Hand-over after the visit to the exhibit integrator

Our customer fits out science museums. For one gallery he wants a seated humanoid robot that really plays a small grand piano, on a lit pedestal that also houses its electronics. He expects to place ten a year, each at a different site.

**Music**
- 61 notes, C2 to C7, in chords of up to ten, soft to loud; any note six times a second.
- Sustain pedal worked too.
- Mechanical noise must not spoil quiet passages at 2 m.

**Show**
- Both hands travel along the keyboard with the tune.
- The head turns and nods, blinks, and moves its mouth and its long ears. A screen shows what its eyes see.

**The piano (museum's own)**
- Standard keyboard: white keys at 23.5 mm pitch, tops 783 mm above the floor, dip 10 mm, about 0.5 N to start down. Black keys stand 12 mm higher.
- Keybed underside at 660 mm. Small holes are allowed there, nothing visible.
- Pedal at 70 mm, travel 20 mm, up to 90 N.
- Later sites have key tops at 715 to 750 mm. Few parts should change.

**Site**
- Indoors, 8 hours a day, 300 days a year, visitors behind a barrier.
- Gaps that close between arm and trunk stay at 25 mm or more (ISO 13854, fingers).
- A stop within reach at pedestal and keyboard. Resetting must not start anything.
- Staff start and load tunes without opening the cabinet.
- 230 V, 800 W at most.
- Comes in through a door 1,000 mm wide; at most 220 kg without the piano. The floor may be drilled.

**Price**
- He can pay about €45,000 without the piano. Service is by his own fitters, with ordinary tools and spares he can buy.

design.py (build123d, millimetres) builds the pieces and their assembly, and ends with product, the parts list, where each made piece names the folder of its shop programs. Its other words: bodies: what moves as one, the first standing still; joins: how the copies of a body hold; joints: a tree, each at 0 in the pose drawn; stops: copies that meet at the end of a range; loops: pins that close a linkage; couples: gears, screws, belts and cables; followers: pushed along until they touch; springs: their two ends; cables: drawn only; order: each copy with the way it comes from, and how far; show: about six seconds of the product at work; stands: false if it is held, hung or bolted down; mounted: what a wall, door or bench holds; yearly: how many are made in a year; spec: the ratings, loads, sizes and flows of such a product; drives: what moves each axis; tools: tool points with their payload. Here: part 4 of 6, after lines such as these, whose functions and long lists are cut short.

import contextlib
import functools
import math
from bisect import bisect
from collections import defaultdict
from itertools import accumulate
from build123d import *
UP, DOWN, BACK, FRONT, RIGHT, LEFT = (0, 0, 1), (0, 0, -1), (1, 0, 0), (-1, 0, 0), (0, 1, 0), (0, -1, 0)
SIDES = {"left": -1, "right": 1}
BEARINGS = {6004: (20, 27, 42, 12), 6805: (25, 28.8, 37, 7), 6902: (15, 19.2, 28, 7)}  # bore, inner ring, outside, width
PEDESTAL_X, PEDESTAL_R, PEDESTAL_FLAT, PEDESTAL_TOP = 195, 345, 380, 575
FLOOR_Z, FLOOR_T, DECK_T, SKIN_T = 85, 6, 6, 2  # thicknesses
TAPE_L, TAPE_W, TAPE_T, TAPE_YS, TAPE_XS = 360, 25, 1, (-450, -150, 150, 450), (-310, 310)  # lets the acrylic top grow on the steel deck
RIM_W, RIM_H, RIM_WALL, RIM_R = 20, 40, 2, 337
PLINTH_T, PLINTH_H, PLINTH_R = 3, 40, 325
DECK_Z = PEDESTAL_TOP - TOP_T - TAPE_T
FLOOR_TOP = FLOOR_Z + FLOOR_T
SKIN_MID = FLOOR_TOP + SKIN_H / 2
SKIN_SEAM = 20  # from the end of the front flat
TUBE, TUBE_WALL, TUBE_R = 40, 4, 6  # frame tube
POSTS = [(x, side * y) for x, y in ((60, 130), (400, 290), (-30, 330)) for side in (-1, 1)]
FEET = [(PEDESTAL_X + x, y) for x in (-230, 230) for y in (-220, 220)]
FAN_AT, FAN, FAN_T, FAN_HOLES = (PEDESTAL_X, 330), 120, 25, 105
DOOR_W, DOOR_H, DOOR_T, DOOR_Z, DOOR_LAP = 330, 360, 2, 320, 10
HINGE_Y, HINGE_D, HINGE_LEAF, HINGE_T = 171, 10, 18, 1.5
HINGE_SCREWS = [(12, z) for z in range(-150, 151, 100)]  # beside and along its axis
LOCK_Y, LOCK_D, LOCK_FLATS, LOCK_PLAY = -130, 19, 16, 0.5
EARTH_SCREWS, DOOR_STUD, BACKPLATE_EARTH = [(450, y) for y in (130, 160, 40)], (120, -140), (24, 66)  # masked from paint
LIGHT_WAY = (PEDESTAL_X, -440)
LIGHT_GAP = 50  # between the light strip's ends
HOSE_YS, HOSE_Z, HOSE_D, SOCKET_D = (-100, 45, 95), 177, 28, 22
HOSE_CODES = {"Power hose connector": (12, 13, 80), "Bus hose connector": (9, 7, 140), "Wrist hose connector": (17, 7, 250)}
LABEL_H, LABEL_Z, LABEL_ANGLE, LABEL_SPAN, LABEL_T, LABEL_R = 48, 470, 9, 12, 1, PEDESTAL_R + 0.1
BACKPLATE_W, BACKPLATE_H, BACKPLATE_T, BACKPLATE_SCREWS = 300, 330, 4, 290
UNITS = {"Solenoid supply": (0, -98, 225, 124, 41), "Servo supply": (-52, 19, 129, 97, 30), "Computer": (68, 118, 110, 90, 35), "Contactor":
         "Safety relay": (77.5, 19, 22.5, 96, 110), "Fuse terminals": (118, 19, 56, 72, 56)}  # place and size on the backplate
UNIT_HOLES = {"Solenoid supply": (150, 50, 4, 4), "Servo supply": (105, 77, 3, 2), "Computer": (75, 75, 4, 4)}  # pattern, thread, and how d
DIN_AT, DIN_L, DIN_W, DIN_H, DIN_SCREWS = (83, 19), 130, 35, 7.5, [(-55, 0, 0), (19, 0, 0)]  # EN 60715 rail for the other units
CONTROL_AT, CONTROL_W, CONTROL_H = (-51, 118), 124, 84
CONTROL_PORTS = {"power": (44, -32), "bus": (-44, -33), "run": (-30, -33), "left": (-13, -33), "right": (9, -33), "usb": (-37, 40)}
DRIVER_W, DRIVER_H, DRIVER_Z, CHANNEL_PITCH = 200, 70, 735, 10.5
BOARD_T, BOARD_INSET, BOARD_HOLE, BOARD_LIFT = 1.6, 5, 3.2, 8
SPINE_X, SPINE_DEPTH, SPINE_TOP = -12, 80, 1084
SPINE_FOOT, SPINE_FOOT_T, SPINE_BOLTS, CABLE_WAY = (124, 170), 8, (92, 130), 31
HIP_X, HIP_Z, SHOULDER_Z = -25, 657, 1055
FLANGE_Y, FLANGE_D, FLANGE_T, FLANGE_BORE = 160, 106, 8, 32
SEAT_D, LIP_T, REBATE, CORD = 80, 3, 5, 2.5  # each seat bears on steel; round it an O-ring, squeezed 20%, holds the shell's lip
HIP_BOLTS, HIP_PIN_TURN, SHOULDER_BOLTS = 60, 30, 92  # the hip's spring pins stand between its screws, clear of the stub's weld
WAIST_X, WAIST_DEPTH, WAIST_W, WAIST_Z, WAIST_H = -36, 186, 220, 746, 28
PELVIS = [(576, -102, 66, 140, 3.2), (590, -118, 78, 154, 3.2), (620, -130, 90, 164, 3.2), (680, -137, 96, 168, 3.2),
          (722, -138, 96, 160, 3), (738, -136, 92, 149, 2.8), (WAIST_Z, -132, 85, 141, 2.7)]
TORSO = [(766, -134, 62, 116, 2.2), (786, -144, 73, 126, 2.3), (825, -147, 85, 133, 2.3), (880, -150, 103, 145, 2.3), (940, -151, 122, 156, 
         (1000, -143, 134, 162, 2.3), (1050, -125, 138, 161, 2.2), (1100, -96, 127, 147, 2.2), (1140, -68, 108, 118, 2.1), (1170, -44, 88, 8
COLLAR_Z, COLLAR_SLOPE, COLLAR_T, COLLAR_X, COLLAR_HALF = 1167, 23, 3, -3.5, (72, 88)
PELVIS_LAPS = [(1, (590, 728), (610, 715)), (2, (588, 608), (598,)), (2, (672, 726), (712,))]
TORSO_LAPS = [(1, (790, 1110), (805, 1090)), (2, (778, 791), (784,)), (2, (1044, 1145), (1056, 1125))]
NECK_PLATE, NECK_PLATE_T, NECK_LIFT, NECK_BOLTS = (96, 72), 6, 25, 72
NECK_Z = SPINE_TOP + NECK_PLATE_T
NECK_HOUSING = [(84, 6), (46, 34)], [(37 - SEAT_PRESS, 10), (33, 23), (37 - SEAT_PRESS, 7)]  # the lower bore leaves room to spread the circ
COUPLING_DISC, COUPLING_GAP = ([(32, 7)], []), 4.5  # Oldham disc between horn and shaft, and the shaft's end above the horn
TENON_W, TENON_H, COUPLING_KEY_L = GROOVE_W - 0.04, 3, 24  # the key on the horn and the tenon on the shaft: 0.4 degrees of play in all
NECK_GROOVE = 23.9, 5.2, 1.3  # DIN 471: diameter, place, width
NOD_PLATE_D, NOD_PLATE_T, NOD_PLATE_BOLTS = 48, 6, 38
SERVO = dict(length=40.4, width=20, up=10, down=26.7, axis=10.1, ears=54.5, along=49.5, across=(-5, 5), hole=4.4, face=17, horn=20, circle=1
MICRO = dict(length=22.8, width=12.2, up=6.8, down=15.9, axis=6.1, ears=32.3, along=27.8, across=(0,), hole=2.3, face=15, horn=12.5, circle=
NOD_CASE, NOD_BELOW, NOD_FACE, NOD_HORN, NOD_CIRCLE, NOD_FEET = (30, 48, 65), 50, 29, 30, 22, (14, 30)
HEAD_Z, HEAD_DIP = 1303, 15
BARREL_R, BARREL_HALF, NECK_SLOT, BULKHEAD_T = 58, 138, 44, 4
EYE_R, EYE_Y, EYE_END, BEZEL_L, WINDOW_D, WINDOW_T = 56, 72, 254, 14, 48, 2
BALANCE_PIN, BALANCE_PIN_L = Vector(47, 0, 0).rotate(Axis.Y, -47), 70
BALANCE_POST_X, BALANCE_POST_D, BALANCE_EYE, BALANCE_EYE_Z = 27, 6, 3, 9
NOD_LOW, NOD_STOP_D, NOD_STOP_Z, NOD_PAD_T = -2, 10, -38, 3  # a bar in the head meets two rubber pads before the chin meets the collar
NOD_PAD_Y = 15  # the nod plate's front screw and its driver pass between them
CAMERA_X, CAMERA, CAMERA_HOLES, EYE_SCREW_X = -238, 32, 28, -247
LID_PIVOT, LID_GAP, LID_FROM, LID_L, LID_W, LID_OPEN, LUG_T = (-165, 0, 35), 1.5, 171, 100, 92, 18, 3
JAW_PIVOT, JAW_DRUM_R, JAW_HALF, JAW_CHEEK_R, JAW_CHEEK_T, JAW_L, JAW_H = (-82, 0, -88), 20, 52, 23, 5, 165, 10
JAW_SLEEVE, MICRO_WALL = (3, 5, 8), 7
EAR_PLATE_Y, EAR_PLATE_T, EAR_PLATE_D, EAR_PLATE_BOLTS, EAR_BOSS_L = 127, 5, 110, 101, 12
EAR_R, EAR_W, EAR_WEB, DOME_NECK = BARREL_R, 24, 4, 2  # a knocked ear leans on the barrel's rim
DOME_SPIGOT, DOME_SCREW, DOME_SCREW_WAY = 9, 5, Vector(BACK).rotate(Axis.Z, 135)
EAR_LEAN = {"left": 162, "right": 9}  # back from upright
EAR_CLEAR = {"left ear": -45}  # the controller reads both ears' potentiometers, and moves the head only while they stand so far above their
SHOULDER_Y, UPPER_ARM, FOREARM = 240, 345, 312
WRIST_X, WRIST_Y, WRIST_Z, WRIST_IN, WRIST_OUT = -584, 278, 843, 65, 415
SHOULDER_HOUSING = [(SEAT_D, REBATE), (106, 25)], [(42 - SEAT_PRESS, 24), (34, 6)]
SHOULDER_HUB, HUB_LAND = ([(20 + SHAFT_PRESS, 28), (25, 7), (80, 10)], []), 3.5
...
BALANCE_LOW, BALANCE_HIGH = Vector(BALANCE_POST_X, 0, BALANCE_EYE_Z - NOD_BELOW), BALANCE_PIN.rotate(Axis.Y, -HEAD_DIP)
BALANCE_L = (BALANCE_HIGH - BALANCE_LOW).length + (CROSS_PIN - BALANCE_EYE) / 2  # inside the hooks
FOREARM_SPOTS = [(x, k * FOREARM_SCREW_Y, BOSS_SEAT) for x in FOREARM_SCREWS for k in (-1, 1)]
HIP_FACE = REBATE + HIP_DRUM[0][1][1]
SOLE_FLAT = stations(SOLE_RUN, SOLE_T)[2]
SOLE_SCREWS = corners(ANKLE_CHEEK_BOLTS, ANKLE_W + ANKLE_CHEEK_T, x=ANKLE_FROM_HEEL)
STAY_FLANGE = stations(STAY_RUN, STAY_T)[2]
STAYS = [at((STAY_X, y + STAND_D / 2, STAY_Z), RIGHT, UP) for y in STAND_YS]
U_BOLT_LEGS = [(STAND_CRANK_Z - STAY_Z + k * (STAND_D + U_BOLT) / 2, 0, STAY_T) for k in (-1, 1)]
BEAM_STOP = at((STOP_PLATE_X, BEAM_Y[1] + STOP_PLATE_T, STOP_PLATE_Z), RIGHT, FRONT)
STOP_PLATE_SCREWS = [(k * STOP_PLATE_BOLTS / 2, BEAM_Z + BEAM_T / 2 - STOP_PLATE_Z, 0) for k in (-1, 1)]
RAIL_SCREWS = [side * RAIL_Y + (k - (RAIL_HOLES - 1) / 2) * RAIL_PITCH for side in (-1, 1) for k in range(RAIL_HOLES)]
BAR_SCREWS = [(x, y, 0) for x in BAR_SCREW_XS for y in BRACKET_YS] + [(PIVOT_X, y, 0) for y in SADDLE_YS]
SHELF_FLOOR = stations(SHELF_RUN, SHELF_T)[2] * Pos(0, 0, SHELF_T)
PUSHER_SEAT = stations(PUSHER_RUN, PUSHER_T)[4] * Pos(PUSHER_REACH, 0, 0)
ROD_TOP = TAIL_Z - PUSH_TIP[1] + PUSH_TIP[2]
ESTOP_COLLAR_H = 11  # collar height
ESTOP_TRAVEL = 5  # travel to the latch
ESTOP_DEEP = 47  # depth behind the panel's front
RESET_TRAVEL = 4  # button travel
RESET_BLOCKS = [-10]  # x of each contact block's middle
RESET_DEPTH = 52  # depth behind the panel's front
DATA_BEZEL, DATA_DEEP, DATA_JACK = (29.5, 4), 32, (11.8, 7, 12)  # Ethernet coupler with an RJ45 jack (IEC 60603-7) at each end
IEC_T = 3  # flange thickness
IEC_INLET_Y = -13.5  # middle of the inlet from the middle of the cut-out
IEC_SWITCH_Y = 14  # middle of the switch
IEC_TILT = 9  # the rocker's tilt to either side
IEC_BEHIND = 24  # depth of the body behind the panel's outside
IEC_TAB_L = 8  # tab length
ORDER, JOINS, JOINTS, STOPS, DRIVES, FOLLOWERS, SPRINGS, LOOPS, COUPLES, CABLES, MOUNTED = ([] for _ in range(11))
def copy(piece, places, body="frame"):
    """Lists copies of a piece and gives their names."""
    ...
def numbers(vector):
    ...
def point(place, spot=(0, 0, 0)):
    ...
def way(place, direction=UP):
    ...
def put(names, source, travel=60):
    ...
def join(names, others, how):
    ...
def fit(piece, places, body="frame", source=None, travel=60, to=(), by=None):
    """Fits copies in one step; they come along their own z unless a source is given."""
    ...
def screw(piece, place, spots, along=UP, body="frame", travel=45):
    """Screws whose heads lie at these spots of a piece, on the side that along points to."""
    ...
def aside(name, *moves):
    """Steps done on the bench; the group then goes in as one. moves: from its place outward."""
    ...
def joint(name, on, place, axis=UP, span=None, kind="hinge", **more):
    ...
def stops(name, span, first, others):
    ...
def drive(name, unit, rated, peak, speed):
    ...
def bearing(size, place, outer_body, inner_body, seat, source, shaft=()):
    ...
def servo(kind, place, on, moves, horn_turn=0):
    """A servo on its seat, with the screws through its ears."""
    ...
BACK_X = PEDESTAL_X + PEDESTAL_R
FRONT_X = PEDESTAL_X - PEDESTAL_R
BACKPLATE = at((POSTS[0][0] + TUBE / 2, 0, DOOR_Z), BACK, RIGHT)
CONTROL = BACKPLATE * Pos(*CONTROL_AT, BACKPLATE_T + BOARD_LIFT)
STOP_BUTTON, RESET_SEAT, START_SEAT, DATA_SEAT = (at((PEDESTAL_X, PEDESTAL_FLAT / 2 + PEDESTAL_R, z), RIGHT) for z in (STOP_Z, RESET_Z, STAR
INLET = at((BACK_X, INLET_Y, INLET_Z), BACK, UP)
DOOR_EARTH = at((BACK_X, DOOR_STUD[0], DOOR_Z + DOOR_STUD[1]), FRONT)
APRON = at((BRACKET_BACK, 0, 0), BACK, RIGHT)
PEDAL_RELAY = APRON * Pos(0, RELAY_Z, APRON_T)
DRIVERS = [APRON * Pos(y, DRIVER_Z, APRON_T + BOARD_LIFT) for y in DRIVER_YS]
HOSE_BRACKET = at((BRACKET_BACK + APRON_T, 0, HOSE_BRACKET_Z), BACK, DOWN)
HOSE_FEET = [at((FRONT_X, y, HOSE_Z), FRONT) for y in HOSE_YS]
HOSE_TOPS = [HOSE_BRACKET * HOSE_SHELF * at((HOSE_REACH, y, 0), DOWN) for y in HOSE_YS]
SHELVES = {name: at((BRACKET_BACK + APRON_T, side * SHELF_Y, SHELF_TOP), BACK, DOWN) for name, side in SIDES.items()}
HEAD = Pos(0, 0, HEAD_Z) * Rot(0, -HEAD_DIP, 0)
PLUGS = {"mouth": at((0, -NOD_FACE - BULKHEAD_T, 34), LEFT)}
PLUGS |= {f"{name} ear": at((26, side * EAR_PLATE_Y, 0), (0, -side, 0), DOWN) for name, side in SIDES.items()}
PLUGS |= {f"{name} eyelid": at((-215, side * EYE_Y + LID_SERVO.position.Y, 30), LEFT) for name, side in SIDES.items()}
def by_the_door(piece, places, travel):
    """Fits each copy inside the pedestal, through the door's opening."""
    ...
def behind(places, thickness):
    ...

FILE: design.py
def board(piece, places, width, tall):
    fit("Standoff M3x8", [place * Pos(hole) for place in places for hole in board_holes(width, tall, -BOARD_LIFT)], travel=15)
    fit(piece, places, travel=15)
    fit("Cap screw M3x6", [place * Pos(hole) for place in places for hole in board_holes(width, tall, BOARD_T)], travel=15)


def button(piece, name, place, travel=ESTOP_TRAVEL):
    put(copy(f"{piece} body", place) + copy(f"{piece} head", place, name), way(place))
    joint(name, "frame", place * Pos(0, 0, ESTOP_COLLAR_H), DOWN, (0, travel), "slide")


def build_pedestal():
    ends = [(Pos(PEDESTAL_X, 0, 0) * Rot(0, 0, turn_by), source) for turn_by, source in ((0, RIGHT), (180, LEFT))]
    floor = fit("Floor plate", Pos(0, 0, FLOOR_Z))
    fit("Weld nut M10", [Pos(*foot, FLOOR_TOP) for foot in FEET], to=floor, by="weld")
    for place, source in ends:
        fit("Plinth half", Pos(0, 0, FLOOR_Z - PLINTH_H / 2) * place, source=DOWN, to=floor, by="weld")
    posts = fit("Pedestal post", [Pos(*post, FLOOR_TOP) for post in POSTS], to=floor, by="weld")
    with aside("deck", (0, 0, 60)):
        deck = fit("Deck", Pos(0, 0, DECK_Z - DECK_T), to=posts, by="weld")
        fit("Weld nut M10", [at(spot, DOWN) for spot in corners(*SPINE_BOLTS, DECK_Z - DECK_T, SPINE_X)], to=deck, by="weld")
    wall = fit("Pedestal wall", at((FRONT_X, PEDESTAL_FLAT / 2 - SKIN_SEAM, SKIN_MID), BACK, LEFT), source=UP, travel=520, to=floor, by="weld")
    for place, source in ends:
        fit("Rim half", Pos(0, 0, DECK_Z - RIM_H / 2) * place, source=UP, to=deck + wall, by="weld")
    for number, foot in enumerate(FEET, 1):  # the weldment is painted before this step
        with aside(f"foot {number}", (0, 0, -100)):
            MOUNTED.extend(fit("Levelling foot", Pos(*foot, 0)))
            fit("Thin nut M10", at((*foot, FLOOR_Z), DOWN), source=UP)
    fit("Light strip", Pos(PEDESTAL_X, 0, FLOOR_Z - PLINTH_H), source=DOWN, to=["Plinth half-1", "Plinth half-2"], by="glue")
    fan = Pos(*FAN_AT, FLOOR_TOP)
    by_the_door("Fan", [fan], 40)
    by_the_door("Cap screw M4x30", [fan * Pos(spot) for spot in corners(FAN_HOLES, FAN_HOLES, FAN_T)], 40)
    by_the_door("Earth ring terminal", [Pos(*spot, FLOOR_TOP) for spot in EARTH_SCREWS], 20)
    by_the_door("Button screw M4x8", [Pos(*spot, FLOOR_TOP + 1) for spot in EARTH_SCREWS], 20)
    fit("Floor grommet", at((*LIGHT_WAY, FLOOR_Z), DOWN), to=floor, by="snap")
    fit("Deck grommet", Pos(SPINE_X, 0, DECK_Z), to=deck, by="snap")
    for piece, place in zip(HOSE_CODES, HOSE_FEET):
        fit(piece, place)
    by_the_door("Panel nut M22", behind(HOSE_FEET, SKIN_T), 45)
    for piece, name, place, travel in (("Emergency stop button", "stop button", STOP_BUTTON, ESTOP_TRAVEL), ("Reset button", "reset button", RESET_SEAT, RESET_TRAVEL),
                                       ("Start button", "start button", START_SEAT, RESET_TRAVEL)):
        button(piece, name, place, travel)
        by_the_door(f"{piece} nut", [place * Pos(0, 0, -0.35)], -45)  # its rim meets the curved wall
        by_the_door(f"{piece} contacts", [place], -45)
    fit("Data socket", DATA_SEAT)
    by_the_door("Panel nut M22", behind([DATA_SEAT], SKIN_T + 0.35), 45)
    inlet = copy("Mains inlet", INLET)
    put(inlet + copy("Mains rocker", INLET, "mains switch"), BACK)
    join(inlet, wall, "snap")
    joint("mains switch", "frame", INLET * Pos(0, IEC_SWITCH_Y, IEC_T - 1), RIGHT, (0, 2 * IEC_TILT))
    with aside("backplate", (520, 0, 0)):
        fit("Backplate", BACKPLATE)
        face = BACKPLATE * Pos(0, 0, BACKPLATE_T)
        rail = fit("DIN rail", face * Pos(DIN_AT))
        screw("Button screw M4x6", face * Pos(*DIN_AT, 1), DIN_SCREWS)
        fit("Earth ring terminal", face * Pos(BACKPLATE_EARTH))
        screw("Button screw M4x6", face, [(*BACKPLATE_EARTH, 1)])
        for name, unit in UNITS.items():
            place = face * Pos(unit[:2])
            fit(name, place, to=() if name in UNIT_HOLES else rail, by="snap")
            if name in UNIT_HOLES:
                screw({3: "Cap screw M3x6", 4: "Button screw M4x8"}[UNIT_HOLES[name][2]], place, unit_holes(name, -BACKPLATE_T), DOWN)
        board("Control board", [CONTROL], CONTROL_W, CONTROL_H)
    screw("Button screw M4x8", BACKPLATE, corners(2 * POSTS[1][1], BACKPLATE_SCREWS, BACKPLATE_T))
    build_door()
    strips = [Pos(PEDESTAL_X, y, DECK_Z) for y in TAPE_YS] + [at((PEDESTAL_X + x, 0, DECK_Z), UP, RIGHT) for x in TAPE_XS]
    tapes = fit("Foam tape", strips, to=deck, by="glue")
    fit("Black top", Pos(0, 0, DECK_Z + TAPE_T), to=tapes, by="glue")
    label = Pos(PEDESTAL_X, -PEDESTAL_FLAT / 2, LABEL_Z) * Rot(0, 0, LABEL_ANGLE - LABEL_SPAN / 2)
    fit("Type plate", label * at((0, -LABEL_R - LABEL_T, 0), RIGHT), source=LEFT, to=wall, by="glue")


def build_door():
    door, hinge = at((BACK_X, 0, DOOR_Z), BACK, RIGHT), Pos(BACK_X + HINGE_D / 2 + 0.5, HINGE_Y, DOOR_Z)
    lock = door * Pos(LOCK_Y, 0, DOOR_T) * Rot(0, 0, -90)
    with aside("door", (0, 12, 0), (60, 0, 0)):
        leaf = fit("Door", door, "door")
        fixed, moving = copy("Hinge wall leaf", hinge), copy("Hinge door leaf", hinge, "door")
        put(fixed + moving, BACK)
        join(moving, leaf, "weld")
        fit("Earth stud", DOOR_EARTH, "door", to=leaf, by="weld")  # the door is painted after this step
        fit("Earth ring terminal", DOOR_EARTH * Pos(0, 0, 1), "door")
        fit("Lock nut M4", DOOR_EARTH * Pos(0, 0, 2), "door")
        put(copy("Lock barrel", lock, "door") + copy("Lock knob", lock, "door lock"), BACK)
        fit("Lock nut", lock * at((0, 0, -DOOR_T), DOWN), "door")
        fit("Lock cam", lock, "door lock", FRONT)
        screw("Button screw M4x8", lock, [(0, 0, -15)], DOWN, "door lock")
    screw("Tapping screw 2.9x6.5", hinge, [(HINGE_T - HINGE_D / 2 - 0.5, *spot) for spot in HINGE_SCREWS], BACK)
    joint("door", "frame", hinge, UP, (0, 120), after={"door lock": 90})
    joint("door lock", "door", lock, UP, (0, 90))


def flange_place(x, z, side):
    return at((x, side * FLANGE_Y, z), (0, side, 0), FRONT)


def build_trunk():
    with aside("spine", (0, 0, 60)):
        foot = fit("Spine foot", Pos(SPINE_X, 0, DECK_Z))
        spine = fit("Spine", Pos(SPINE_X, 0, DECK_Z + SPINE_FOOT_T), to=foot, by="weld")
        for side in SIDES.values():
            for x, z in ((HIP_X, HIP_Z), (0, SHOULDER_Z)):
                stub = fit("Cross stub", at((x, side * TUBE / 2, z), (0, side, 0)), to=spine, by="weld")
                fit("Joint flange", flange_place(x, z, side) * Pos(0, 0, -FLANGE_T), to=stub, by="weld")
        fit("Neck plate", Pos(0, 0, SPINE_TOP), to=spine, by="weld")
    screw("Cap screw M10x25", Pos(SPINE_X, 0, DECK_Z), corners(*SPINE_BOLTS, SPINE_FOOT_T))
    fit("Spine grommet", at((SPINE_X + SPINE_DEPTH / 2, 0, SPINE_TOP - SPINE_PORT), BACK), to=spine, by="snap")
    servo("Servo", Pos(0, 0, NECK_Z), "frame", "head turn")
    fit("Standoff M4x25", [Pos(spot) for spot in ring(NECK_BOLTS, 4, NECK_Z, 45)])
    base, horn = Pos(0, 0, NECK_Z + NECK_LIFT), Pos(0, 0, NECK_Z + SERVO["face"])
    shaft, width = horn * Pos(0, 0, COUPLING_GAP), BEARINGS[6805][3]
    fit("Coupling key", horn, "head turn")
    screw("Countersunk screw M3x6", horn, horn_holes(SERVO, TENON_H)[::2], body="head turn")
    fit("Coupling disc", horn, "head turn")
    with aside("neck", (0, 0, 60)):
        housing = fit("Neck housing", base)
        with aside("neck shaft", (0, 0, 60)):  # a split sleeve under the shaft's flange presses the outer ring into the housing
            spindle = fit("Neck shaft", shaft, "head turn")
            bearing(6805, base * Pos(0, 0, height(NECK_HOUSING) - width), "frame", "head turn", housing, DOWN, spindle)  # pressed on by its inner ring
        # a flat sleeve presses both rings at once; the flange stands on the anvil, and the split sleeve backs the housing
        bearing(6805, base * Pos(0, 0, NECK_HOUSING[1][0][1] - width), "frame", "head turn", housing, DOWN, spindle)
        fit("Circlip 25", shaft * Pos(0, 0, NECK_GROOVE[1] + 0.05), "head turn", DOWN, to=["Neck shaft-1"], by="snap")
    screw("Cap screw M4x12", Location(), ring(NECK_BOLTS, 2, COLLAR_FOOT, 135), travel=80)
    fit("Neck collar", Location(), travel=140)  # the head's eight leads are laid before this step, with their plugs on
    screw("Cap screw M4x16", Location(), ring(NECK_BOLTS, 2, COLLAR_FOOT + COLLAR_T, 45), travel=80)
    joint("head turn", "frame", base * Pos(0, 0, height(NECK_HOUSING) / 2), UP, (-30, 30), after=EAR_CLEAR)
    for name, side in SIDES.items():
        with aside(f"{name} pelvis", (0, 200 * side, 0)):
            shell = fit(f"{name.title()} pelvis shell", Location())
            fit("Waist band", Pos(WAIST_X, 0, WAIST_Z) * Rot(0, 0, 90 - 90 * side), to=shell, by="glue")
        drum = flange_place(HIP_X, HIP_Z, side)
        with aside(f"{name} hip drum", (0, 60 * side, 0)):
            hip = fit("Hip drum", drum)
            fit("Lip ring", drum * Pos(0, 0, (LIP_T + REBATE) / 2), source=(0, -side, 0))
        screw("Cap screw M6x20", drum, ring(HIP_BOLTS, 4, HIP_DRUM[1][0][1]), travel=110)
        # half of each pin sits in the flange, half in the drum; they keep the hip from slipping under a climber
        fit("Spring pin 5x16", [drum * Pos(spot) for spot in ring(HIP_BOLTS, 4, -FLANGE_T, HIP_PIN_TURN)], travel=110, to=hip, by="press")
        fit(f"{name.title()} torso shell", torso_pose(side).inverse(), source=(0, side, 0), travel=200)
        build_shoulder(name, side)
    for place in seam_screws(PELVIS, PELVIS_LAPS) + seam_screws(TORSO, TORSO_LAPS):
        screw("Tapping screw 2.9x9.5", place, [(0, 0, -0.5)], travel=15)


def arm_places(side):
    """The shoulder's hub, the upper arm and the forearm: z along each, x in the plane in which the elbow bends."""
    shoulder, wrist = Vector(0, side * SHOULDER_Y, SHOULDER_Z), Vector(WRIST_X, side * WRIST_Y, WRIST_Z)
    span = wrist - shoulder
    bend = math.acos((span.length ** 2 - UPPER_ARM ** 2 - FOREARM ** 2) / (2 * UPPER_ARM * FOREARM))
    along, across = UPPER_ARM + FOREARM * math.cos(bend), FOREARM * math.sin(bend)
    swing = math.asin(span.Y / along)
    dip = math.atan2(-span.Z, -span.X) + math.atan2(across, along * math.cos(swing))
    upper = Vector(-math.cos(dip) * math.cos(swing), math.sin(swing), -math.sin(dip) * math.cos(swing))
    lift = Vector(-math.sin(dip), 0, math.cos(dip))
    arm = at(shoulder, upper, lift)
    return at((0, side * HUB_Y, SHOULDER_Z), (0, side, 0), lift), arm, arm * Pos(0, 0, UPPER_ARM) * Rot(0, math.degrees(bend), 0)


def build_shoulder(name, side):
    body, out, inward = f"{name} shoulder pitch", (0, side, 0), (0, -side, 0)
    hub, seat = arm_places(side)[0], flange_place(0, SHOULDER_Z, side)
    with aside(f"{name} shoulder", Vector(out) * 60):
        housing = fit("Shoulder housing", seat)
        fit("Lip ring", seat * Pos(0, 0, (LIP_T + REBATE) / 2), source=inward)
        rings = [bearing(6004, seat * Pos(0, 0, z), "frame", body, housing, inward)[0] for z in (BEARINGS[6004][3], 0)]
        with aside(f"{name} fork", Vector(out) * 60):
            shaft = fit("Shoulder hub", hub * Rot(0, 0, 90 - 90 * side), body, to=rings, by="press")
            fit("Fork cheek", [hub * at((k * FORK_GAP / 2, 0, SHOULDER_Y - HUB_Y), (k, 0, 0), DOWN) for k in (-1, 1)], body, out)
            screw("Cap screw M6x16", hub, corners(FORK_GAP + CHEEK_T, CHEEK_BOLTS, height(SHOULDER_HUB) - HUB_LAND), DOWN, body)  # tightened with the pin and a gauge sleeve between the cheeks
        fit("Circlip 20", hub * Pos(0, 0, HUB_GROOVE[1] + 0.05), body, inward, to=shaft, by="snap")
    screw("Cap screw M5x30", seat, ring(SHOULDER_BOLTS, 6, height(SHOULDER_HOUSING) - 7))
    joint(body, "frame", seat * Pos(0, 0, BEARINGS[6004][3]), (0, 0, side), (-20, 20))


def build_head():
    axis = Pos(0, 0, HEAD_Z)
    plate = axis * Pos(0, 0, -NOD_BELOW - NOD_PLATE_T)
    with aside("nod drive", (0, 0, 60)):
        unit = copy("Nod servo case", axis, "head turn") + copy("Nod servo horns", HEAD, "head nod")
        put(unit, UP)
        fit("Nod plate", plate, "head turn", DOWN)
        screw("Countersunk screw M3x12", plate, corners(*NOD_FEET), DOWN, "head turn")
        pads = fit("Nod pad", [axis * at((-NOD_CASE[0] / 2, k * NOD_PAD_Y, NOD_STOP_Z), BACK) for k in (-1, 1)], "head turn", FRONT, to=unit[:1], by="glue")
    screw("Cap screw M4x12", plate, ring(NOD_PLATE_BOLTS, 2, NOD_PLATE_T), body="head turn", travel=85)
    fit("Spring post", plate * Pos(BALANCE_POST_X, 0, NOD_PLATE_T), "head turn")
    shell = fit("Head shell", HEAD, "head nod", UP, 160)
    fit(f"Spring pin 5x{BALANCE_PIN_L}", HEAD * at(BALANCE_PIN - (0, BALANCE_PIN_L / 2, 0), RIGHT), "head nod", travel=190, to=shell, by="press")
    hooked = axis * at(BALANCE_LOW, BALANCE_HIGH - BALANCE_LOW) * Pos(0, 0, BALANCE_EYE / 2)
    spring = copy("Balance spring", hooked, "head turn")
    ORDER.append({"put": spring, "in_place": "opened"})  # hooked on through the neck slot
    SPRINGS.append({"copy": spring[0], "from": ["head turn", point(hooked)], "to": ["head nod", point(hooked, (0, 0, BALANCE_L))]})
    joint("head nod", "head turn", axis, RIGHT, (NOD_LOW, 2 * HEAD_DIP), after=EAR_CLEAR)
    stops("head nod", [NOD_LOW], shell[0], pads)
    drive("head nod", unit, 1.9, 5.7, 60)
    fit("Servo plug", HEAD * PLUGS["mouth"], "head nod", travel=120, to=shell, by="glue")
    for name, side in SIDES.items():
        out, ear, lid = (0, side, 0), f"{name} ear", f"{name} eyelid"
        screw("Cap screw M3x8", HEAD * at((0, side * (NOD_FACE + BULKHEAD_T), 0), out), ring(NOD_CIRCLE, 4), body="head nod", travel=120)
        seat = HEAD * at((0, side * EAR_PLATE_Y, 0), out)
        with aside(f"{name} ear plate", Vector(out) * 60):
            carrier = fit("Ear plate", seat, "head nod")
            fit("Servo plug", HEAD * PLUGS[ear], "head nod", to=carrier, by="glue")
        screw("Tapping screw 2.9x16", seat, ring(EAR_PLATE_BOLTS, 3, EAR_PLATE_T), body="head nod")
        servo("Servo", seat * Pos(0, 0, EAR_PLATE_T), "head nod", ear, side * (EAR_LEAN[name] + HEAD_DIP))
        web = axis * Rot(0, EAR_LEAN[name], 0) * at((0, side * (EAR_PLATE_Y + EAR_PLATE_T + SERVO["face"] + EAR_WEB / 2), 0), LEFT, UP)
        fit("Ear", web, ear, out)
        screw("Cap screw M3x8", web, horn_holes(SERVO, -side * EAR_WEB / 2), (0, 0, -side), ear)
        dome = web * at((0, 0, -side * EAR_W / 2), (0, 0, -side), DOME_SCREW_WAY.rotate(Axis.Z, 90))
        fit("Ear dome", dome, ear)
        for k in (-1, 1):
            screw("Tapping screw 2.9x9.5", dome, [(0, k * (EAR_R - 0.5), -DOME_SCREW)], (0, k, 0), ear, 15)
        joint(ear, "head nod", web, DOWN, (-EAR_LEAN[name], EAR_LEAN["left"] - EAR_LEAN[name]))
        eye = HEAD * Pos(0, side * EYE_Y, 0)
        opened = eye * Pos(LID_PIVOT) * Rot(0, LID_OPEN, 0)
        with aside(f"{name} eye", Vector(way(HEAD, FRONT)) * 130):
            insert = fit("Eye insert", eye, "head nod")
            fit("Eye window", eye * at((WINDOW_T - EYE_END - BEZEL_L, 0, 0), FRONT), "head nod", to=insert, by="glue")
            fit("Servo plug", HEAD * PLUGS[lid], "head nod", travel=10, to=insert, by="glue")
            fit("Eye camera", eye, "head nod", way(HEAD, BACK), 130)
            screw("Tapping screw 2.2x6.5", eye * Pos(BOARD_T, 0, 0), CAMERA_SPOTS, BACK, "head nod")
            servo("Micro servo", eye * LID_SERVO, "head nod", lid, -LID_OPEN)
            fit("Eyelid", opened * Pos(LID_PIVOT).inverse(), lid, way(HEAD))
            screw("Cap screw M2x6", opened * at((0, -LUG_T / 2, 0), LEFT), horn_holes(MICRO), body=lid, travel=15)
        screw("Tapping screw 2.9x9.5", eye, [(EYE_SCREW_X, 0, 0.5 - EYE_R)], DOWN, "head nod", 20)
        joint(lid, "head nod", opened, RIGHT, (-LID_OPEN, 25 - LID_OPEN))
    servo("Micro servo", HEAD * JAW_SERVO, "head nod", "mouth")
    jaw = HEAD * Pos(JAW_PIVOT)
    fit("Jaw", jaw, "mouth", way(HEAD, FRONT), 220)
    screw("Cap screw M2x6", HEAD * JAW_SERVO, horn_holes(MICRO, MICRO["face"] + LUG_T), body="mouth", travel=15)
    axle = jaw * at((0, JAW_HALF - 2, 0), RIGHT)
    fit("Jaw sleeve", axle, "head nod", travel=20)
    screw("Tapping screw 2.9x16", axle, [(0, 0, JAW_SLEEVE[2])], body="head nod", travel=25)
    joint("mouth", "head nod", jaw * Pos(0, -JAW_HALF, 0), LEFT, (0, 15))

def build_leg(name, side):
    out, hip, knee, ankle = Vector(0, side, 0), f"{name} hip", f"{name} knee", f"{name} ankle"
    slope = lambda dip: Vector(FRONT).rotate(Axis.Y, -dip)
    limb = lambda origin, dip: at(origin, slope(dip), out.cross(slope(dip)))
    hip_at = Vector(HIP_X, side * LEG_Y, HIP_Z)
    knee_at = hip_at + slope(THIGH_DIP) * THIGH
    ankle_at = knee_at + slope(SHIN_DIP) * SHIN
    thigh, shin, drum = limb(hip_at, THIGH_DIP), limb(knee_at, SHIN_DIP), flange_place(HIP_X, HIP_Z, side)
    swing = (-LEG_SWING, LEG_SWING)

    pin = fit("Spring pin 5x16", drum * Pos(HIP_STOP_R, 0, HIP_FACE - 11), to=[f"Hip drum-{1 + (side > 0)}"], by="press")
    inner, collar = at(knee_at - out * KNEE_T, out, -slope(THIGH_DIP)), thigh * at((0, 0, THIGH - KNEE_NECK), DOWN)
    with aside(f"{name} thigh", Vector(out) * 120):
        eye = fit("Hip eye", at(hip_at - out * HIP_T / 2, out, slope(THIGH_DIP)), hip)
        ends = fit("Hip collar", thigh * Pos(0, 0, HIP_NECK), hip)
        screw("Cap screw M6x20", thigh, corners(*LEG_BOLTS, HIP_NECK + COLLAR_LAND), body=hip)
        tube = fit("Thigh tube", thigh, hip, to=ends, by="glue")
        with aside(f"{name} knee end", Vector(way(thigh)) * 60):
            plate = fit("Inner knee plate", inner, hip)
            knee_pin = fit("Spring pin 5x16", inner * Pos(-KNEE_STOP_R, 0, KNEE_T - 11), hip, to=plate, by="press")
            ends += fit("Knee collar", collar, hip, to=tube, by="glue")
            screw("Cap screw M6x20", collar, corners(*LEG_BOLTS, COLLAR_LAND)[1::2], body=hip)
        cross_pins(thigh, THIGH_TUBE, LEG_TUBE, hip, ends)
        for facing in (FRONT, BACK):
            cover("Thigh shell", thigh, facing, hip, THIGH_SCREWS, LEG_TUBE)
    face = drum * Pos(0, 0, HIP_FACE + HIP_T)
    cap = fit("Hip cap", face * Pos(0, 0, -HIP_CAP[0][0][1]))
    screw("Cap screw M6x16", face, ring(HIP_CLAMP, 8, 4))
    span = (THIGH_DIP - LEG_SWING, THIGH_DIP + LEG_SWING)
    joint(hip, "frame", Pos(hip_at), RIGHT, span, holds_by=cap + eye)
    stops(hip, span, eye[0], 2 * pin)

    axle = at(ankle_at - Vector(RIGHT) * height(ANKLE_DRUM) / 2, RIGHT, -slope(SHIN_DIP))
    with aside(f"{name} shin", Vector(out) * 120):
        fit("Shin collar", shin * Pos(0, 0, KNEE_NECK), knee)
        fit("Shin rod", [shin * Pos(spot) for spot in ring(ROD_PITCH, 2, ROD_FROM, 90)], knee)
        screw("Cap screw M8x20", shin, ring(ROD_PITCH, 2, ROD_FROM - ROD_LAND, 90), DOWN, knee)
        outer = fit("Outer knee plate", at(knee_at, out, slope(SHIN_DIP)), knee, way(shin, DOWN))
        screw("Cap screw M6x20", shin, corners(*LEG_BOLTS, KNEE_NECK + COLLAR_LAND)[1::2], body=knee)
        hub = fit("Ankle drum", axle, knee, way(shin))
        screw("Cap screw M8x20", shin, ring(ROD_PITCH, 2, SHIN - ROD_SHORT + ROD_LAND, 90), body=knee, travel=80)
        ankle_pin = fit("Spring pin 5x16", axle * Pos(0, ANKLE_STOP_R, (height(ANKLE_DRUM) + ANKLE_W) / 2 - 11), knee, to=hub, by="press")
    face = inner * Pos(0, 0, 2 * KNEE_T - KNEE_CAP[0][0][1])
    cap = fit("Knee cap", face, hip)
    screw("Cap screw M5x40", face, ring(KNEE_CLAMP, 6, KNEE_LAND), body=hip, travel=60)
    joint(knee, hip, Pos(knee_at + out * KNEE_T / 2), RIGHT, swing, holds_by=cap + outer)
    stops(knee, swing, outer[0], 2 * knee_pin)

    foot = at(ankle_at, RIGHT, slope(-FOOT_RISE))
    for k in (-1, 1):
        cheek = fit("Ankle cheek", foot * Pos(0, 0, (k * (ANKLE_W + ANKLE_CHEEK_T) - ANKLE_CHEEK_T) / 2), ankle, (0, k, 0))
        face = at(ankle_at + (0, k * (ANKLE_W / 2 + ANKLE_CHEEK_T), 0), (0, k, 0))
        cap = fit("Ankle cap", face, knee)
        screw("Cap screw M6x20", face, [(0, 0, height(ANKLE_CAP))], body=knee)
    sole = foot * at((-ANKLE_FROM_HEEL, -ANKLE_H - SOLE_T, 0), RIGHT)
    fit("Sole", sole * SOLE_FLAT.inverse(), ankle, out, 120)
    screw("Countersunk screw M5x20", sole, SOLE_SCREWS, DOWN, ankle, 25)
    joint(ankle, knee, Pos(ankle_at), RIGHT, swing, holds_by=cap + cheek)
    stops(ankle, swing, cheek[0], 2 * ankle_pin)

    for k in (-1, 1):
        cover("Shin shell" if k == side else "Calf shell", shin, (k, 0, 0), knee, SHIN_SCREWS, ROD_D, (-ROD_PITCH / 2, ROD_PITCH / 2), "Cap screw M4x12")


def cross_pins(limb, span, diameter, body, ends):
    for z, end in zip((span[0] + SPIGOT_L / 2, span[1] - SPIGOT_L / 2), ends):
        fit(f"Spring pin 5x{diameter}", limb * at((-diameter / 2, 0, z), BACK), body, to=[end], by="press")


def cover(piece, limb, facing, body, screws, core, lines=(0,), fixing="Button screw M4x8"):
    place = limb * at((0, 0, 0), facing, UP)
    fit(piece, place, body, travel=50)
    screw(fixing, place, [(x, y, core / 2 + BOSS_SEAT) for x in screws for y in lines], body=body)


def pivot(place, on, moves, tongue, gap, bush):
    """Two bearings, each pressed by its inner ring onto a collared bush, then by its outer ring against the shoulder in a tongue; z is the pivot's axis."""
    for number, k in enumerate((-1, 1), 1):
        face = place * at((0, 0, 0), (0, 0, k))
        with aside(f"{on} bushed bearing {number}", Vector(way(face)) * 60):
            spigot = fit(bush, face * at((0, 0, (gap - PIVOT_PLAY) / 2), DOWN), on)
            bearing(6902, face * Pos(0, 0, TONGUE_T / 2 - BEARINGS[6902][3]), moves, on, tongue, way(face, DOWN), spigot)


def pivot_pin(piece, place, width, body):
    fit(piece, place * Pos(0, 0, -width / 2 - PIN_HEAD_T), body, way(place, DOWN), width + 5)
    fit("Pivot cap", place * Pos(0, 0, width / 2 + PIN_PROUD), body, travel=20)
    screw("Button screw M6x12", place, [(0, 0, width / 2 + PIN_PROUD + PIN_HEAD_T)], body=body, travel=20)


def build_arm(name, side):
    fork, upper, fore, carriage = f"{name} shoulder pitch", f"{name} shoulder swing", f"{name} elbow", f"{name} wrist slide"
    _, arm, forearm = arm_places(side)
    shoulder, elbow = arm * at((0, 0, 0), BACK), arm * at((0, 0, UPPER_ARM), (0, -side, 0))
    wrist, quarter = Pos(WRIST_X, side * WRIST_Y, WRIST_Z), Rot(0, 0, 90)
    with aside(f"{name} upper arm", (0, 80 * side, 0)):
        ends = fit("Shoulder knuckle", arm * at((0, 0, KNUCKLE_REACH + SPIGOT_L), DOWN, (side, 0, 0)), upper)
        pivot(shoulder, fork, upper, ends, FORK_GAP, "Shoulder bush")
        tube = fit("Upper arm tube", arm, upper, to=ends, by="glue")
        ends += fit("Elbow tongue", arm * Pos(0, 0, UPPER_ARM_TUBE[1] - SPIGOT_L) * quarter, upper, to=tube, by="glue")
        pivot(elbow, fore, upper, ends[1:], CLEVIS_GAP, "Elbow bush")
        cross_pins(arm, UPPER_ARM_TUBE, ARM_TUBE, upper, ends)
        for k in (-1, 1):
            cover("Mirrored upper arm shell" if k == side else "Upper arm shell", arm, (k, 0, 0), upper, UPPER_ARM_SCREWS, ARM_TUBE)
    pivot_pin("Shoulder pin", shoulder, FORK_GAP + 2 * CHEEK_T, fork)
    with aside(f"{name} forearm", Vector(way(arm, BACK)) * 100):
        ends = fit("Elbow clevis", forearm * at((0, 0, CLEVIS_REACH + SPIGOT_L), DOWN) * quarter, fore)
        tube = fit("Forearm tube", forearm, fore, to=ends, by="glue")
        ends += fit("Wrist plug", forearm * Pos(0, 0, PLUG_AT - SPIGOT_L), fore, to=tube, by="glue")
        cross_pins(forearm, FOREARM_TUBE, ARM_TUBE, fore, ends)
        with aside(f"{name} rod end", Vector(way(forearm)) * 40):
            put(copy("Rod end", forearm * Pos(0, 0, FOREARM), fore) + copy("Rod end ball", wrist, carriage), UP)
            fit("Thin nut M10", forearm * Pos(0, 0, PLUG_AT + WRIST_PLUG[0][1][1]), fore, way(forearm, DOWN))
        fit(f"Spring pin 5x{FOREARM_PIN_L}", forearm * at((0, -FOREARM_PIN_L / 2, FOREARM_SCREWS[0]), RIGHT), fore, to=tube, by="press")
        outer, inner = (forearm * at((0, 0, 0), (0, k * side, 0), UP) for k in (1, -1))
        shells = fit(f"{name.title()} outer forearm shell", outer, fore) + fit(f"{name.title()} inner forearm shell", inner, fore)
        screw("Tapping screw 2.9x16", inner, FOREARM_SPOTS, body=fore)
        join(shells, tube, "clamp")
    pivot_pin("Elbow pin", elbow, CLEVIS_W, fore)
    # shoulder and elbow have no drive and no stops of their own: the carriage and its buffers keep them within these ranges
    joint(upper, fork, shoulder, UP, (-25, 25))
    joint(fore, upper, elbow, UP, (-30, 30))
    LOOPS.append({"between": [fore, carriage], "type": "ball", "at": point(forearm, (0, 0, FOREARM)), "axis": list(UP)})


def chain_end(piece, place, body="frame"):
    fit(piece, place, body)
    screw("Countersunk screw M3x6", place, [(0, y, CHAIN_WALL) for y in CHAIN_SCREWS], body=body)


def build_carriage(name, side):
    slide, rotor, y = f"{name} wrist slide", f"{name} slide rotor", side * WRIST_Y
    rail = copy("Rail", at((RAIL_X, side * RAIL_Y, BEAM_Z), DOWN))
    runner = copy("Rail block", at((RAIL_X, y, BEAM_Z), DOWN), slide)
    put(rail, DOWN)
    screw("Cap screw M3x12", Location(), [(RAIL_X, hole, BEAM_Z - 5.5) for hole in RAIL_SCREWS if hole * side > 0], DOWN, travel=20)
    put(runner, (0, side, 0), 300)
    buffers = fit("Buffer", [at((RAIL_X, spot, BEAM_Z), DOWN) for spot in sorted(side * spot for spot in BUFFER_YS)], travel=20)
    sensor = at((SENSOR_X, side * SENSOR_Y, BEAM_Z), DOWN, (0, side, 0))
    fit("Home sensor", sensor)
    screw("Cap screw M3x16", sensor, [(0, 0, SENSOR[0])])
    motor = Pos(MOTOR_X, y + side * MOTOR_OFFSET, CARRIAGE_Z - CARRIAGE_T)
    with aside(f"{name} carriage", (0, 0, -60)):
        fit("Carriage plate", at((0, y, CARRIAGE_Z - CARRIAGE_T / 2), (0, 0, side)), slide)
        flag = at((SENSOR_X, y, CARRIAGE_Z), UP, (0, side, 0))
        fit("Home flag", flag, slide)
        screw("Cap screw M3x12", flag, [(x, 0, -CARRIAGE_T) for x in FLAG_SCREWS], DOWN, slide)
        chain_end("Chain moving end", at((RAIL_X, y, motor.position.Z), DOWN), slide)
        clip = at((CLIP_X, y + side * CLIP_Y, motor.position.Z), DOWN)
        fit("Cable clip", clip, slide)
        screw("Cap screw M3x6", clip, [(0, 0, 2)], body=slide)
        unit = copy("Slide motor", motor, slide) + copy("Slide motor shaft", motor, rotor)
        put(unit, DOWN)
        screw("Cap screw M3x8", motor, corners(MOTOR_HOLES, MOTOR_HOLES, CARRIAGE_T), body=slide)
        pinion = fit("Pinion", motor, rotor)
        screw("Set screw M3x5", motor, [(7, 0, 21)], BACK, rotor)
    screw("Cap screw M3x8", Pos(RAIL_X, y, CARRIAGE_Z - CARRIAGE_T), corners(*BLOCK_HOLES), DOWN, slide)
    span = sorted((side * WRIST_IN - y, side * WRIST_OUT - y))
    joint(slide, "frame", Pos(RAIL_X, y, BEAM_Z - RAIL_H / 2), RIGHT, span, "slide")
    stops(slide, span, runner[0], buffers)
    joint(rotor, slide, motor)
    COUPLES.append({"follows": rotor, "drive": slide, "ratio": round(math.degrees(2 / PINION_D), 3), "between": pinion + ["Rack-1"], "unit": True})
    drive(slide, unit, 27, 55, 500)  # homes at 30 mm/s; the flag's edge passes the sensor's middle 6 before the inner buffer, and covers it from there on


def note(y):
    """The name of the key whose middle lies at y."""
    number = math.floor(y / KEY_PITCH + WHITE_KEYS / 2 - 0.25)
    return letter(number) + ("s" if y in BLACK_YS else "") + str((number + 5) // 7)


# Each tier: its lever, the keys' and the rods' places, the tip, the bar's height, and how far finger and key turn
TIERS = {"Upper": ("White key finger", WHITE_YS, WHITE_X, WHITE_TIP, UPPER_BAR_Z, 15, 3.6), "Lower": ("Black key finger", BLACK_YS, BLACK_X, BLACK_TIP, LOWER_BAR_Z, 9, 4.8)}
PLUNGERS, PLUNGER_TIPS, FINGERTIPS = {}, {}, {}


def solenoid_tier(tier):
    _, ys, x, _, z, *_ = TIERS[tier]
    places = [Pos(x, y, z) for y in ys]
    coils = copy(f"{tier} solenoid", places)
    for y, place, coil in zip(ys, places, coils):
        name = f"solenoid {note(y)}"
        PLUNGERS[y] = copy(f"{tier} plunger", place, name)[0]
        joint(name, "frame", place * Pos(0, 0, -SOLENOID_L / 2), UP, (0, STROKE), "slide")
        stops(name, (0, STROKE), PLUNGERS[y], [coil, coil])
        drive(name, [coil, PLUNGERS[y]], 8, 45, 150)  # over the last millimetre; a pulse gives 3 N at rest and 13 N as the tip meets the key
    put(coils + [PLUNGERS[y] for y in ys], DOWN, 100)  # each is screwed in by its nose, with thread lock
    PLUNGER_TIPS.update({y: copy("Plunger tip", Pos(x, y, ROD_TOP), f"solenoid {note(y)}")[0] for y in ys})
    put([PLUNGER_TIPS[y] for y in ys], UP)


def build_fingers():
    """Fingers, brackets and saddles are threaded on the shaft on the bench, which lines them up; the set is then lowered onto the springs.
    To change one finger, a spare shaft pushes this one along until the two ends part at that finger."""
    springs = {}
    for piece, ys, fitted in (("Finger spring", WHITE_YS, WHITE_SPRING_L), ("Black finger spring", BLACK_YS, BLACK_SPRING_L)):
        seats = [[SPRING_X, y, TAIL_Z - fitted] for y in ys]
        springs |= {seat[1]: {"copy": spring, "from": ["frame", seat]} for seat, spring in zip(seats, fit(piece, [Pos(*seat) for seat in seats]))}
    with aside("finger set", (0, 0, 80)):
        fit("Bank bracket", [Pos(0, y, 0) for y in BRACKET_YS])
        fit("Shaft saddle", [Pos(PIVOT_X, y, PIVOT_Z) for y in SADDLE_YS])
        for piece, ys, _, tip, _, swing, _ in TIERS.values():
            sleeve = Pos(-tip[0], 0, -tip[1]) * Rot(0, 90 - FINGER_SLOPE, 0)
            for y in ys:
                name, place = f"finger {note(y)}", Pos(PIVOT_X, y, PIVOT_Z)
                with aside(name, (0, 0, 80)):
                    lever = fit(piece, place * at(along=LEFT), name)
                    fit("Finger bush", place * at((0, BUSH_L / 2, 0), LEFT), name, travel=15, to=lever, by="press")
                    rubber = fit("Fingertip", place * sleeve, name, way(sleeve, DOWN), to=lever, by="glue")
                    FINGERTIPS[y] = fit("Felt cap", place * sleeve * at(along=DOWN), name, travel=15, to=rubber, by="glue")[0]
                joint(name, "frame", place, LEFT, (0, swing))
                FOLLOWERS.append({"joint": name, "between": [*lever, PLUNGER_TIPS[y]], "toward": -1})
                SPRINGS.append({**springs[y], "to": [name, [SPRING_X, y, TAIL_Z]]})
        fit("Finger shaft", at((PIVOT_X, BANK_Y[0], PIVOT_Z), RIGHT), travel=900)


def build_bank():
    fit("Upper solenoid bar", Pos(0, 0, UPPER_BAR_Z))
    for x, side in zip(UPPER_BAR_X, (-1, 1)):
        places = [at((x + min(side, 0) * COMB_T, key_edge(k), 0), BACK, RIGHT) for k in OCTAVES]
        put(copy("Finger comb", places[:-1]) + copy("Treble comb", places[-1]), (side, 0, 0))
        screw("Cap screw M3x8", Location(), [(x + side * COMB_T, y, COMB_SCREW_Z) for y in COMB_SCREW_YS], (side, 0, 0))
    solenoid_tier("Upper")
    fit("Bar pillar", [Pos(PILLAR_X, y, UPPER_BAR_Z - PILLAR_L) for y in PILLAR_YS], source=DOWN)
    fit("Lower solenoid bar", Pos(0, 0, LOWER_BAR_Z), source=DOWN)
    screw("Cap screw M5x70", Location(), [(PILLAR_X, y, LOWER_BAR_Z) for y in PILLAR_YS], DOWN, travel=90)
    solenoid_tier("Lower")
    build_fingers()
    screw("Cap screw M5x20", Pos(0, 0, UPPER_BAR_Z), BAR_SCREWS, DOWN)
    screw("Set screw M4x8", Location(), [(PIVOT_X, y, PIVOT_Z + SHAFT_D / 2 + 8) for y in BRACKET_YS])
    with aside("apron", (60, 0, 0)):
        apron = fit("Board apron", APRON)
        fit("Window edging", [APRON * Pos(y, APRON_WINDOW_Z, APRON_T) for y in DRIVER_YS], to=apron, by="snap")
        fit("Pedal driver", PEDAL_RELAY)
        screw("Button screw M4x8", PEDAL_RELAY, ring(RELAY_HOLES, 2, RELAY_BASE))
        fit("Cable clip", [APRON * at((*spot, APRON_T), UP, LEFT) for spot in STOP_CLIPS] + [APRON * at((*spot, APRON_T), UP, RIGHT) for spot in PEDAL_CLIPS])
        screw("Cap screw M3x6", APRON, [(*spot, APRON_T + 2) for spot in STOP_CLIPS + PEDAL_CLIPS])
    screw("Cap screw M4x12", APRON, [(y, z, APRON_T) for y in BRACKET_YS for z in APRON_SCREWS])
    fit("Hose bracket", HOSE_BRACKET)
    screw("Button screw M4x8", HOSE_BRACKET, [(8, k * HOSE_BRACKET_BOLTS / 2, APRON_T) for k in (-1, 0, 1)])
    for piece, place in zip(HOSE_CODES, HOSE_TOPS):
        fit(piece, place)
    fit("Panel nut M22", behind(HOSE_TOPS, APRON_T), travel=200)
    board("Finger board", DRIVERS, DRIVER_W, DRIVER_H)
    for name, side in SIDES.items():
        floor = SHELVES[name] * SHELF_FLOOR
        with aside(f"{name} chain shelf", (60, 0, 0)):
            fit("Chain shelf", SHELVES[name])
            chain_end("Chain fixed end", Pos(RAIL_X, side * RAIL_Y, floor.position.Z))
            fit("Cable clip", [floor * at((*spot, 0), UP, FRONT) for spot in SHELF_CLIPS])
            screw("Cap screw M3x6", floor, [(*spot, 2) for spot in SHELF_CLIPS])
        screw("Cap screw M3x6", SHELVES[name], [(*spot, SHELF_T) for spot in SHELF_SCREWS])
    with aside("beam", (0, 0, 120)):
        fit("Beam", Pos(0, 0, BEAM_Z))
        fit("Rack", Pos(0, 0, BEAM_Z), source=DOWN)
        screw("Cap screw M3x12", Location(), [(RACK_X - RACK_W / 2 - 1, y, BEAM_Z - RACK_H + 6) for y in RACK_SCREWS], DOWN)
        for name, side in SIDES.items():
            build_carriage(name, side)
        with aside("beam stop", (0, 80, 0)):
            fit("Stop plate", BEAM_STOP)
            button("Emergency stop button", "beam stop button", BEAM_STOP)
            fit("Emergency stop button nut", BEAM_STOP * Pos(0, 0, SKIN_T - STOP_PLATE_T), source=LEFT)
            fit("Emergency stop button contacts", BEAM_STOP, source=LEFT)
        screw("Cap screw M4x12", BEAM_STOP, STOP_PLATE_SCREWS)
    screw("Countersunk screw M5x20", Location(), [(BRACKET_SCREW_X, y, BEAM_Z + BEAM_T) for y in BRACKET_YS])


def build_stand():
    """The finger bank on its two posts is pushed up to the robot, and the wrists are bolted to their carriages."""
    discs = [Pos(STAND_FOOT_X, y, 0) for y in STAND_YS]
    with aside("stand", (-600, 0, 0)):
        build_bank()
        for k in range(1, STAND_SHIMS + 1):
            fit("Stand shim", [Pos(STAND_X, y, BEAM_Z - k) for y in STAND_YS], source=DOWN)
        posts = fit("Stand post", discs, source=DOWN)
        screw("Countersunk screw M10x30", Location(), [(STAND_X, y, BEAM_Z + BEAM_T) for y in STAND_YS])
        MOUNTED.extend(fit("Floor disc", discs, source=DOWN))
        screw("Countersunk screw M10x30", Location(), [disc.position for disc in discs], DOWN)
    ties = copy("Cable tie", [Pos(x, STAND_YS[1], z) for x, z in TIES])
    ORDER.append({"put": ties, "in_place": "tied"})
    join(ties, posts[1:], "tie")
    for name, side in SIDES.items():
        wrist, carriage = Pos(WRIST_X, side * WRIST_Y, CARRIAGE_Z), f"{name} wrist slide"
        fit("Wrist spacer", wrist, carriage, (0, -side, 0))
        fit("Wrist spacer", wrist * Pos(0, 0, 18), carriage)
        screw("Cap screw M10x40", wrist, [(0, 0, 22)], body=carriage)
        fit("Lock nut M10", wrist * at((0, 0, -CARRIAGE_T), DOWN), carriage, travel=100)


PUSHER = at((PUSHER_X + PUSHER_SEAT.position.X, PEDAL_PITCH, 0), UP, FRONT)
PUSHER_COIL = PUSHER * PUSHER_SEAT * at((0, 0, PUSHER_T), DOWN)


def build_piano():
    with aside("pedal pusher", (0, 0, 60)):
        MOUNTED.extend(fit("Pedal bracket", PUSHER))
        unit = copy("Pedal solenoid", PUSHER_COIL) + copy("Pedal plunger", PUSHER_COIL, "pedal pusher")
        cushions = copy("Pedal cushion", [PUSHER_COIL * Pos(0, 0, z) for z in (2 - PUSHER_L, -10 - PUSHER_CUSHION[2])])
        put(unit + cushions, UP)
        fit("Panel nut M22", PUSHER_COIL * Pos(0, 0, PUSHER_T))
    joint("pedal pusher", "frame", PUSHER_COIL * Pos(0, 0, -PUSHER_L / 2), UP, (0, PEDAL_STROKE), "slide")
    stops("pedal pusher", (0, PEDAL_STROKE), unit[1], cushions)
    drive("pedal pusher", unit, 38, 150, 100)  # at the start of the stroke, where it is weakest; seated, its hold current gives 100 N
    castors = copy("Piano castor", [Pos(*leg, 0) for leg in PIANO_LEGS])
    parts = copy("Piano case", Location()) + castors + copy("Bass keys", Location()) + copy("Treble keys", Location())
    parts += copy("Piano lid hinge", [Pos(x, -PIANO_HALF, PIANO_TOP - PIANO_LID) for x in LID_HINGE_XS])
    parts += copy("Piano pedal", [Pos(LYRE_X, y, PEDAL_Z) for y in (-PEDAL_PITCH, 0)])
    parts += copy("Piano pedal", Pos(LYRE_X, PEDAL_PITCH, PEDAL_Z), "sustain pedal")
    joint("sustain pedal", "frame", Pos(LYRE_X, PEDAL_PITCH, PEDAL_Z - 5), RIGHT, (0, 8))
    FOLLOWERS.append({"joint": "sustain pedal", "between": [parts[-1], unit[1]], "toward": -1})
    whites = [f"{letter(key)} key" for key in PLAYED]
    for piece, y in zip(whites + ["Black key"] * len(BLACK_YS), WHITE_YS + BLACK_YS):
        name = f"key {note(y)}"
        parts += copy(piece, Pos(0, y, 0), name)
        # a key rocks on a balance rail further back; the piano's own action returns keys and pedal
        joint(name, "frame", Pos(KEY_BACK, y, KEY_Z - KEY_T), RIGHT, (0, TIERS["Upper" if y in WHITE_YS else "Lower"][-1]))
        FOLLOWERS.append({"joint": name, "between": [parts[-1], FINGERTIPS[y]], "toward": -1})
    put(parts, FRONT, 500)
    for number, place in enumerate(STAYS, 1):  # with the U-bolts off, the stays drop out and the piano rolls away
        with aside(f"stay {number}", (0, 0, -40), (0, 60, 0)):
            stay = fit("Keybed stay", place)
            fit(f"Spring pin 5x{STAY_PIN_L}", [place * STAY_FLANGE * Pos(*spot, STAY_T - STAY_PIN_L) for spot in STAY_PINS], to=stay, by="press")
        fit("U-bolt", place, source=LEFT)
        screw("Lock nut M6", place, U_BOLT_LEGS)


build_pedestal()
build_trunk()
build_head()
for limb_name, limb_side in SIDES.items():
    build_leg(limb_name, limb_side)
    build_arm(limb_name, limb_side)
build_stand()
build_piano()


# Cables
BLACK, GREY, RED, EARTH, HOSE = "black rubber", "grey plastic", "red plastic", "green plastic", "#e8e8f0 plastic"
COIL_LEADS = "#c890b0 plastic", "#9080b8 plastic"
PLUG_TOP, HEAD_LEAD = BOARD_T + 7, 3.5  # a servo's lead holds its three or four cores in one jacket
LOOM_X, LOW_RUN_Z, HIGH_RUN_Z = 225, 125, 515  # the loom lies in front of the units, and passes under and over the backplate
HOSE_BELLIES = [[(-245, 152), (-300, 110), (-350, 99), (-405, 120), (-470, 172), (-542, 242), (-586, 325), (-625, 470)],
                [(-289, 180), (-455, 228), (-575, 315), (-625, 470)], [(-289, 168), (-455, 210), (-575, 300), (-625, 470)]]  # x, z


def cable(diameter, finish, *legs):
    """A cable from corner to corner; each lies on the body last named before it, and is rounded."""
    body, turns = "frame", []
    for leg in legs:
        if isinstance(leg, str):
            body = leg
        else:
            turns.append((body, Vector(leg)))
    through = []
    for k, ((first, a), (second, b)) in enumerate(zip(turns, turns[1:])):
        heading, ease = (b - a).normalized(), min(6 * diameter, 0.48 * (b - a).length)
        through += [[first, numbers(a + heading * ease * (k > 0)), numbers(heading)], [second, numbers(b - heading * ease * (k < len(turns) - 2)), numbers(heading)]]
    CABLES.append({"d": diameter, "finish": finish, "through": through})


def pair(diameter, *legs, finishes=(RED, BLACK)):
    """Both leads of a load, side by side."""
    for side, finish in zip((-1, 1), finishes):
        cable(diameter, finish, *(Vector(leg) + Vector(0, 0.55, 0.55) * side * diameter for leg in legs))


def lead(place, reach):
    """The two points by which a cable leaves a terminal."""
    return [place.position, (place * Pos(0, 0, reach)).position]


def terminal(unit, number):
    u, v, width, _, deep = UNITS[unit]
    return (BACKPLATE * Pos(u + width / 2 - 5, v + 9 * number, BACKPLATE_T + deep - 12)).position


def port(place, spot):
    return place * Pos(*spot, PLUG_TOP)


def to_loom(spot, layer=0):
    return [spot, Vector(LOOM_X + 10 * layer, spot.Y, spot.Z)]

def wire_pedestal():
    control = {name: port(CONTROL, spot).position for name, spot in CONTROL_PORTS.items()}
    inlet = [(INLET * Pos(*tab, -IEC_BEHIND - IEC_TAB_L)).position for tab in ((-4, IEC_SWITCH_Y + 3.5), (4, IEC_SWITCH_Y + 3.5), (0, IEC_INLET_Y + 2))]
    for tab, unit in zip(inlet, ("Servo supply", "Solenoid supply")):
        cable(7, BLACK, tab, (LOOM_X + 90, tab.Y, tab.Z), *to_loom(terminal(unit, -4), 7)[::-1])
    mains, door, plate = (Vector(x, y + 4.5, FLOOR_TOP + 1) for x, y in EARTH_SCREWS)
    cable(3, EARTH, inlet[2], inlet[2] - (22, 0, 0), mains + (6, 0, 26), mains)
    cable(3, EARTH, door, door + (0, 0, 40), door + (-20, -60, 150), "door", point(DOOR_EARTH, (0, 70, 50)), *lead(DOOR_EARTH * at((0, 4.5, 2), (0, 5, 1), BACK), 30)[::-1])
    cable(3, EARTH, plate, plate + (0, 0, 40), *to_loom((BACKPLATE * Pos(BACKPLATE_EARTH) * Pos(0, 4.5, BACKPLATE_T + 1)).position, 14)[::-1])
    links = [(4, terminal("Solenoid supply", 4), terminal("Contactor", -3)), (3, terminal("Servo supply", 0), terminal("Contactor", -2)),
             (3, terminal("Solenoid supply", 2), terminal("Fuse terminals", -3)), (4, terminal("Contactor", 2), terminal("Fuse terminals", 2)),
             (2, terminal("Fuse terminals", 3), terminal("Computer", -3)), (2, terminal("Fuse terminals", -1), terminal("Safety relay", -3)),
             (2, terminal("Safety relay", 3), terminal("Contactor", -1)), (3, terminal("Contactor", 3), control["power"]),
             (2, terminal("Safety relay", -2), terminal("Contactor", 0)), (2, terminal("Safety relay", 4), control["run"])]
    for layer, (diameter, start, end) in enumerate(links):
        pair(diameter, *to_loom(start, layer), *to_loom(end, layer)[::-1])
    cable(4, BLACK, *to_loom(terminal("Computer", -1), 6), *to_loom(control["usb"], 6)[::-1])
    cable(5, GREY, *lead(STOP_BUTTON * Pos(0, 0, -ESTOP_DEEP), -80), *to_loom(terminal("Safety relay", 1), 3)[::-1])
    cable(4, GREY, *lead(RESET_SEAT * Pos(0, 0, -ESTOP_DEEP), -80), *to_loom(terminal("Safety relay", -1), 4)[::-1])
    cable(4, GREY, *lead(START_SEAT * Pos(RESET_BLOCKS[0], 0, -RESET_DEPTH), -80), *to_loom(terminal("Computer", -2), 5)[::-1])
    cable(5, GREY, *lead(DATA_SEAT * Pos(0, 0, -DATA_DEEP), -100), *to_loom(terminal("Computer", -4), 8)[::-1])
    pair(2, *to_loom(terminal("Fuse terminals", -2)), (LOOM_X, 200, FLOOR_TOP + 12), (LOOM_X, FAN_AT[1] - FAN / 2, FLOOR_TOP + 12))
    strip, under = (PEDESTAL_X + LIGHT_GAP / 2 + 5, -PEDESTAL_FLAT / 2 - PLINTH_R - 2), FLOOR_Z - PLINTH_H
    pair(2, *to_loom(terminal("Fuse terminals", -2.5), 1), (*LIGHT_WAY, LOW_RUN_Z), (*LIGHT_WAY, under - 25), (*strip, under - 25), (*strip, under))
    feeds = [(9, RED, terminal("Fuse terminals", -0.5), 0, -3), (6, RED, terminal("Fuse terminals", 0.3), 0, 5), (5, GREY, control["bus"], 1, -3), (5, GREY, terminal("Safety relay", 0), 1, 3),
             (5, RED, terminal("Fuse terminals", 1), 2, 0), (4, GREY, control["left"], 2, -5), (4, GREY, control["right"], 2, 5)]
    for layer, (diameter, finish, start, hose, beside) in enumerate(feeds, 8):
        x, y = LOOM_X + 10 * layer, HOSE_YS[hose] + beside
        cable(diameter, finish, *to_loom(start, layer), (x, y, LOW_RUN_Z), (0, y, LOW_RUN_Z), (FRONT_X + 80, y, HOSE_Z), (FRONT_X + 20, y, HOSE_Z))
    for foot, belly, top in zip(HOSE_FEET, HOSE_BELLIES, HOSE_TOPS):
        ends = [["frame", point(foot, (0, 0, 30)), way(foot)], ["frame", point(top, (0, 0, 30)), way(top, DOWN)]]
        CABLES.append({"d": HOSE_D, "finish": HOSE, "through": [ends[0], *(["frame", [x, foot.position.Y, z]] for x, z in belly), ends[1]]})
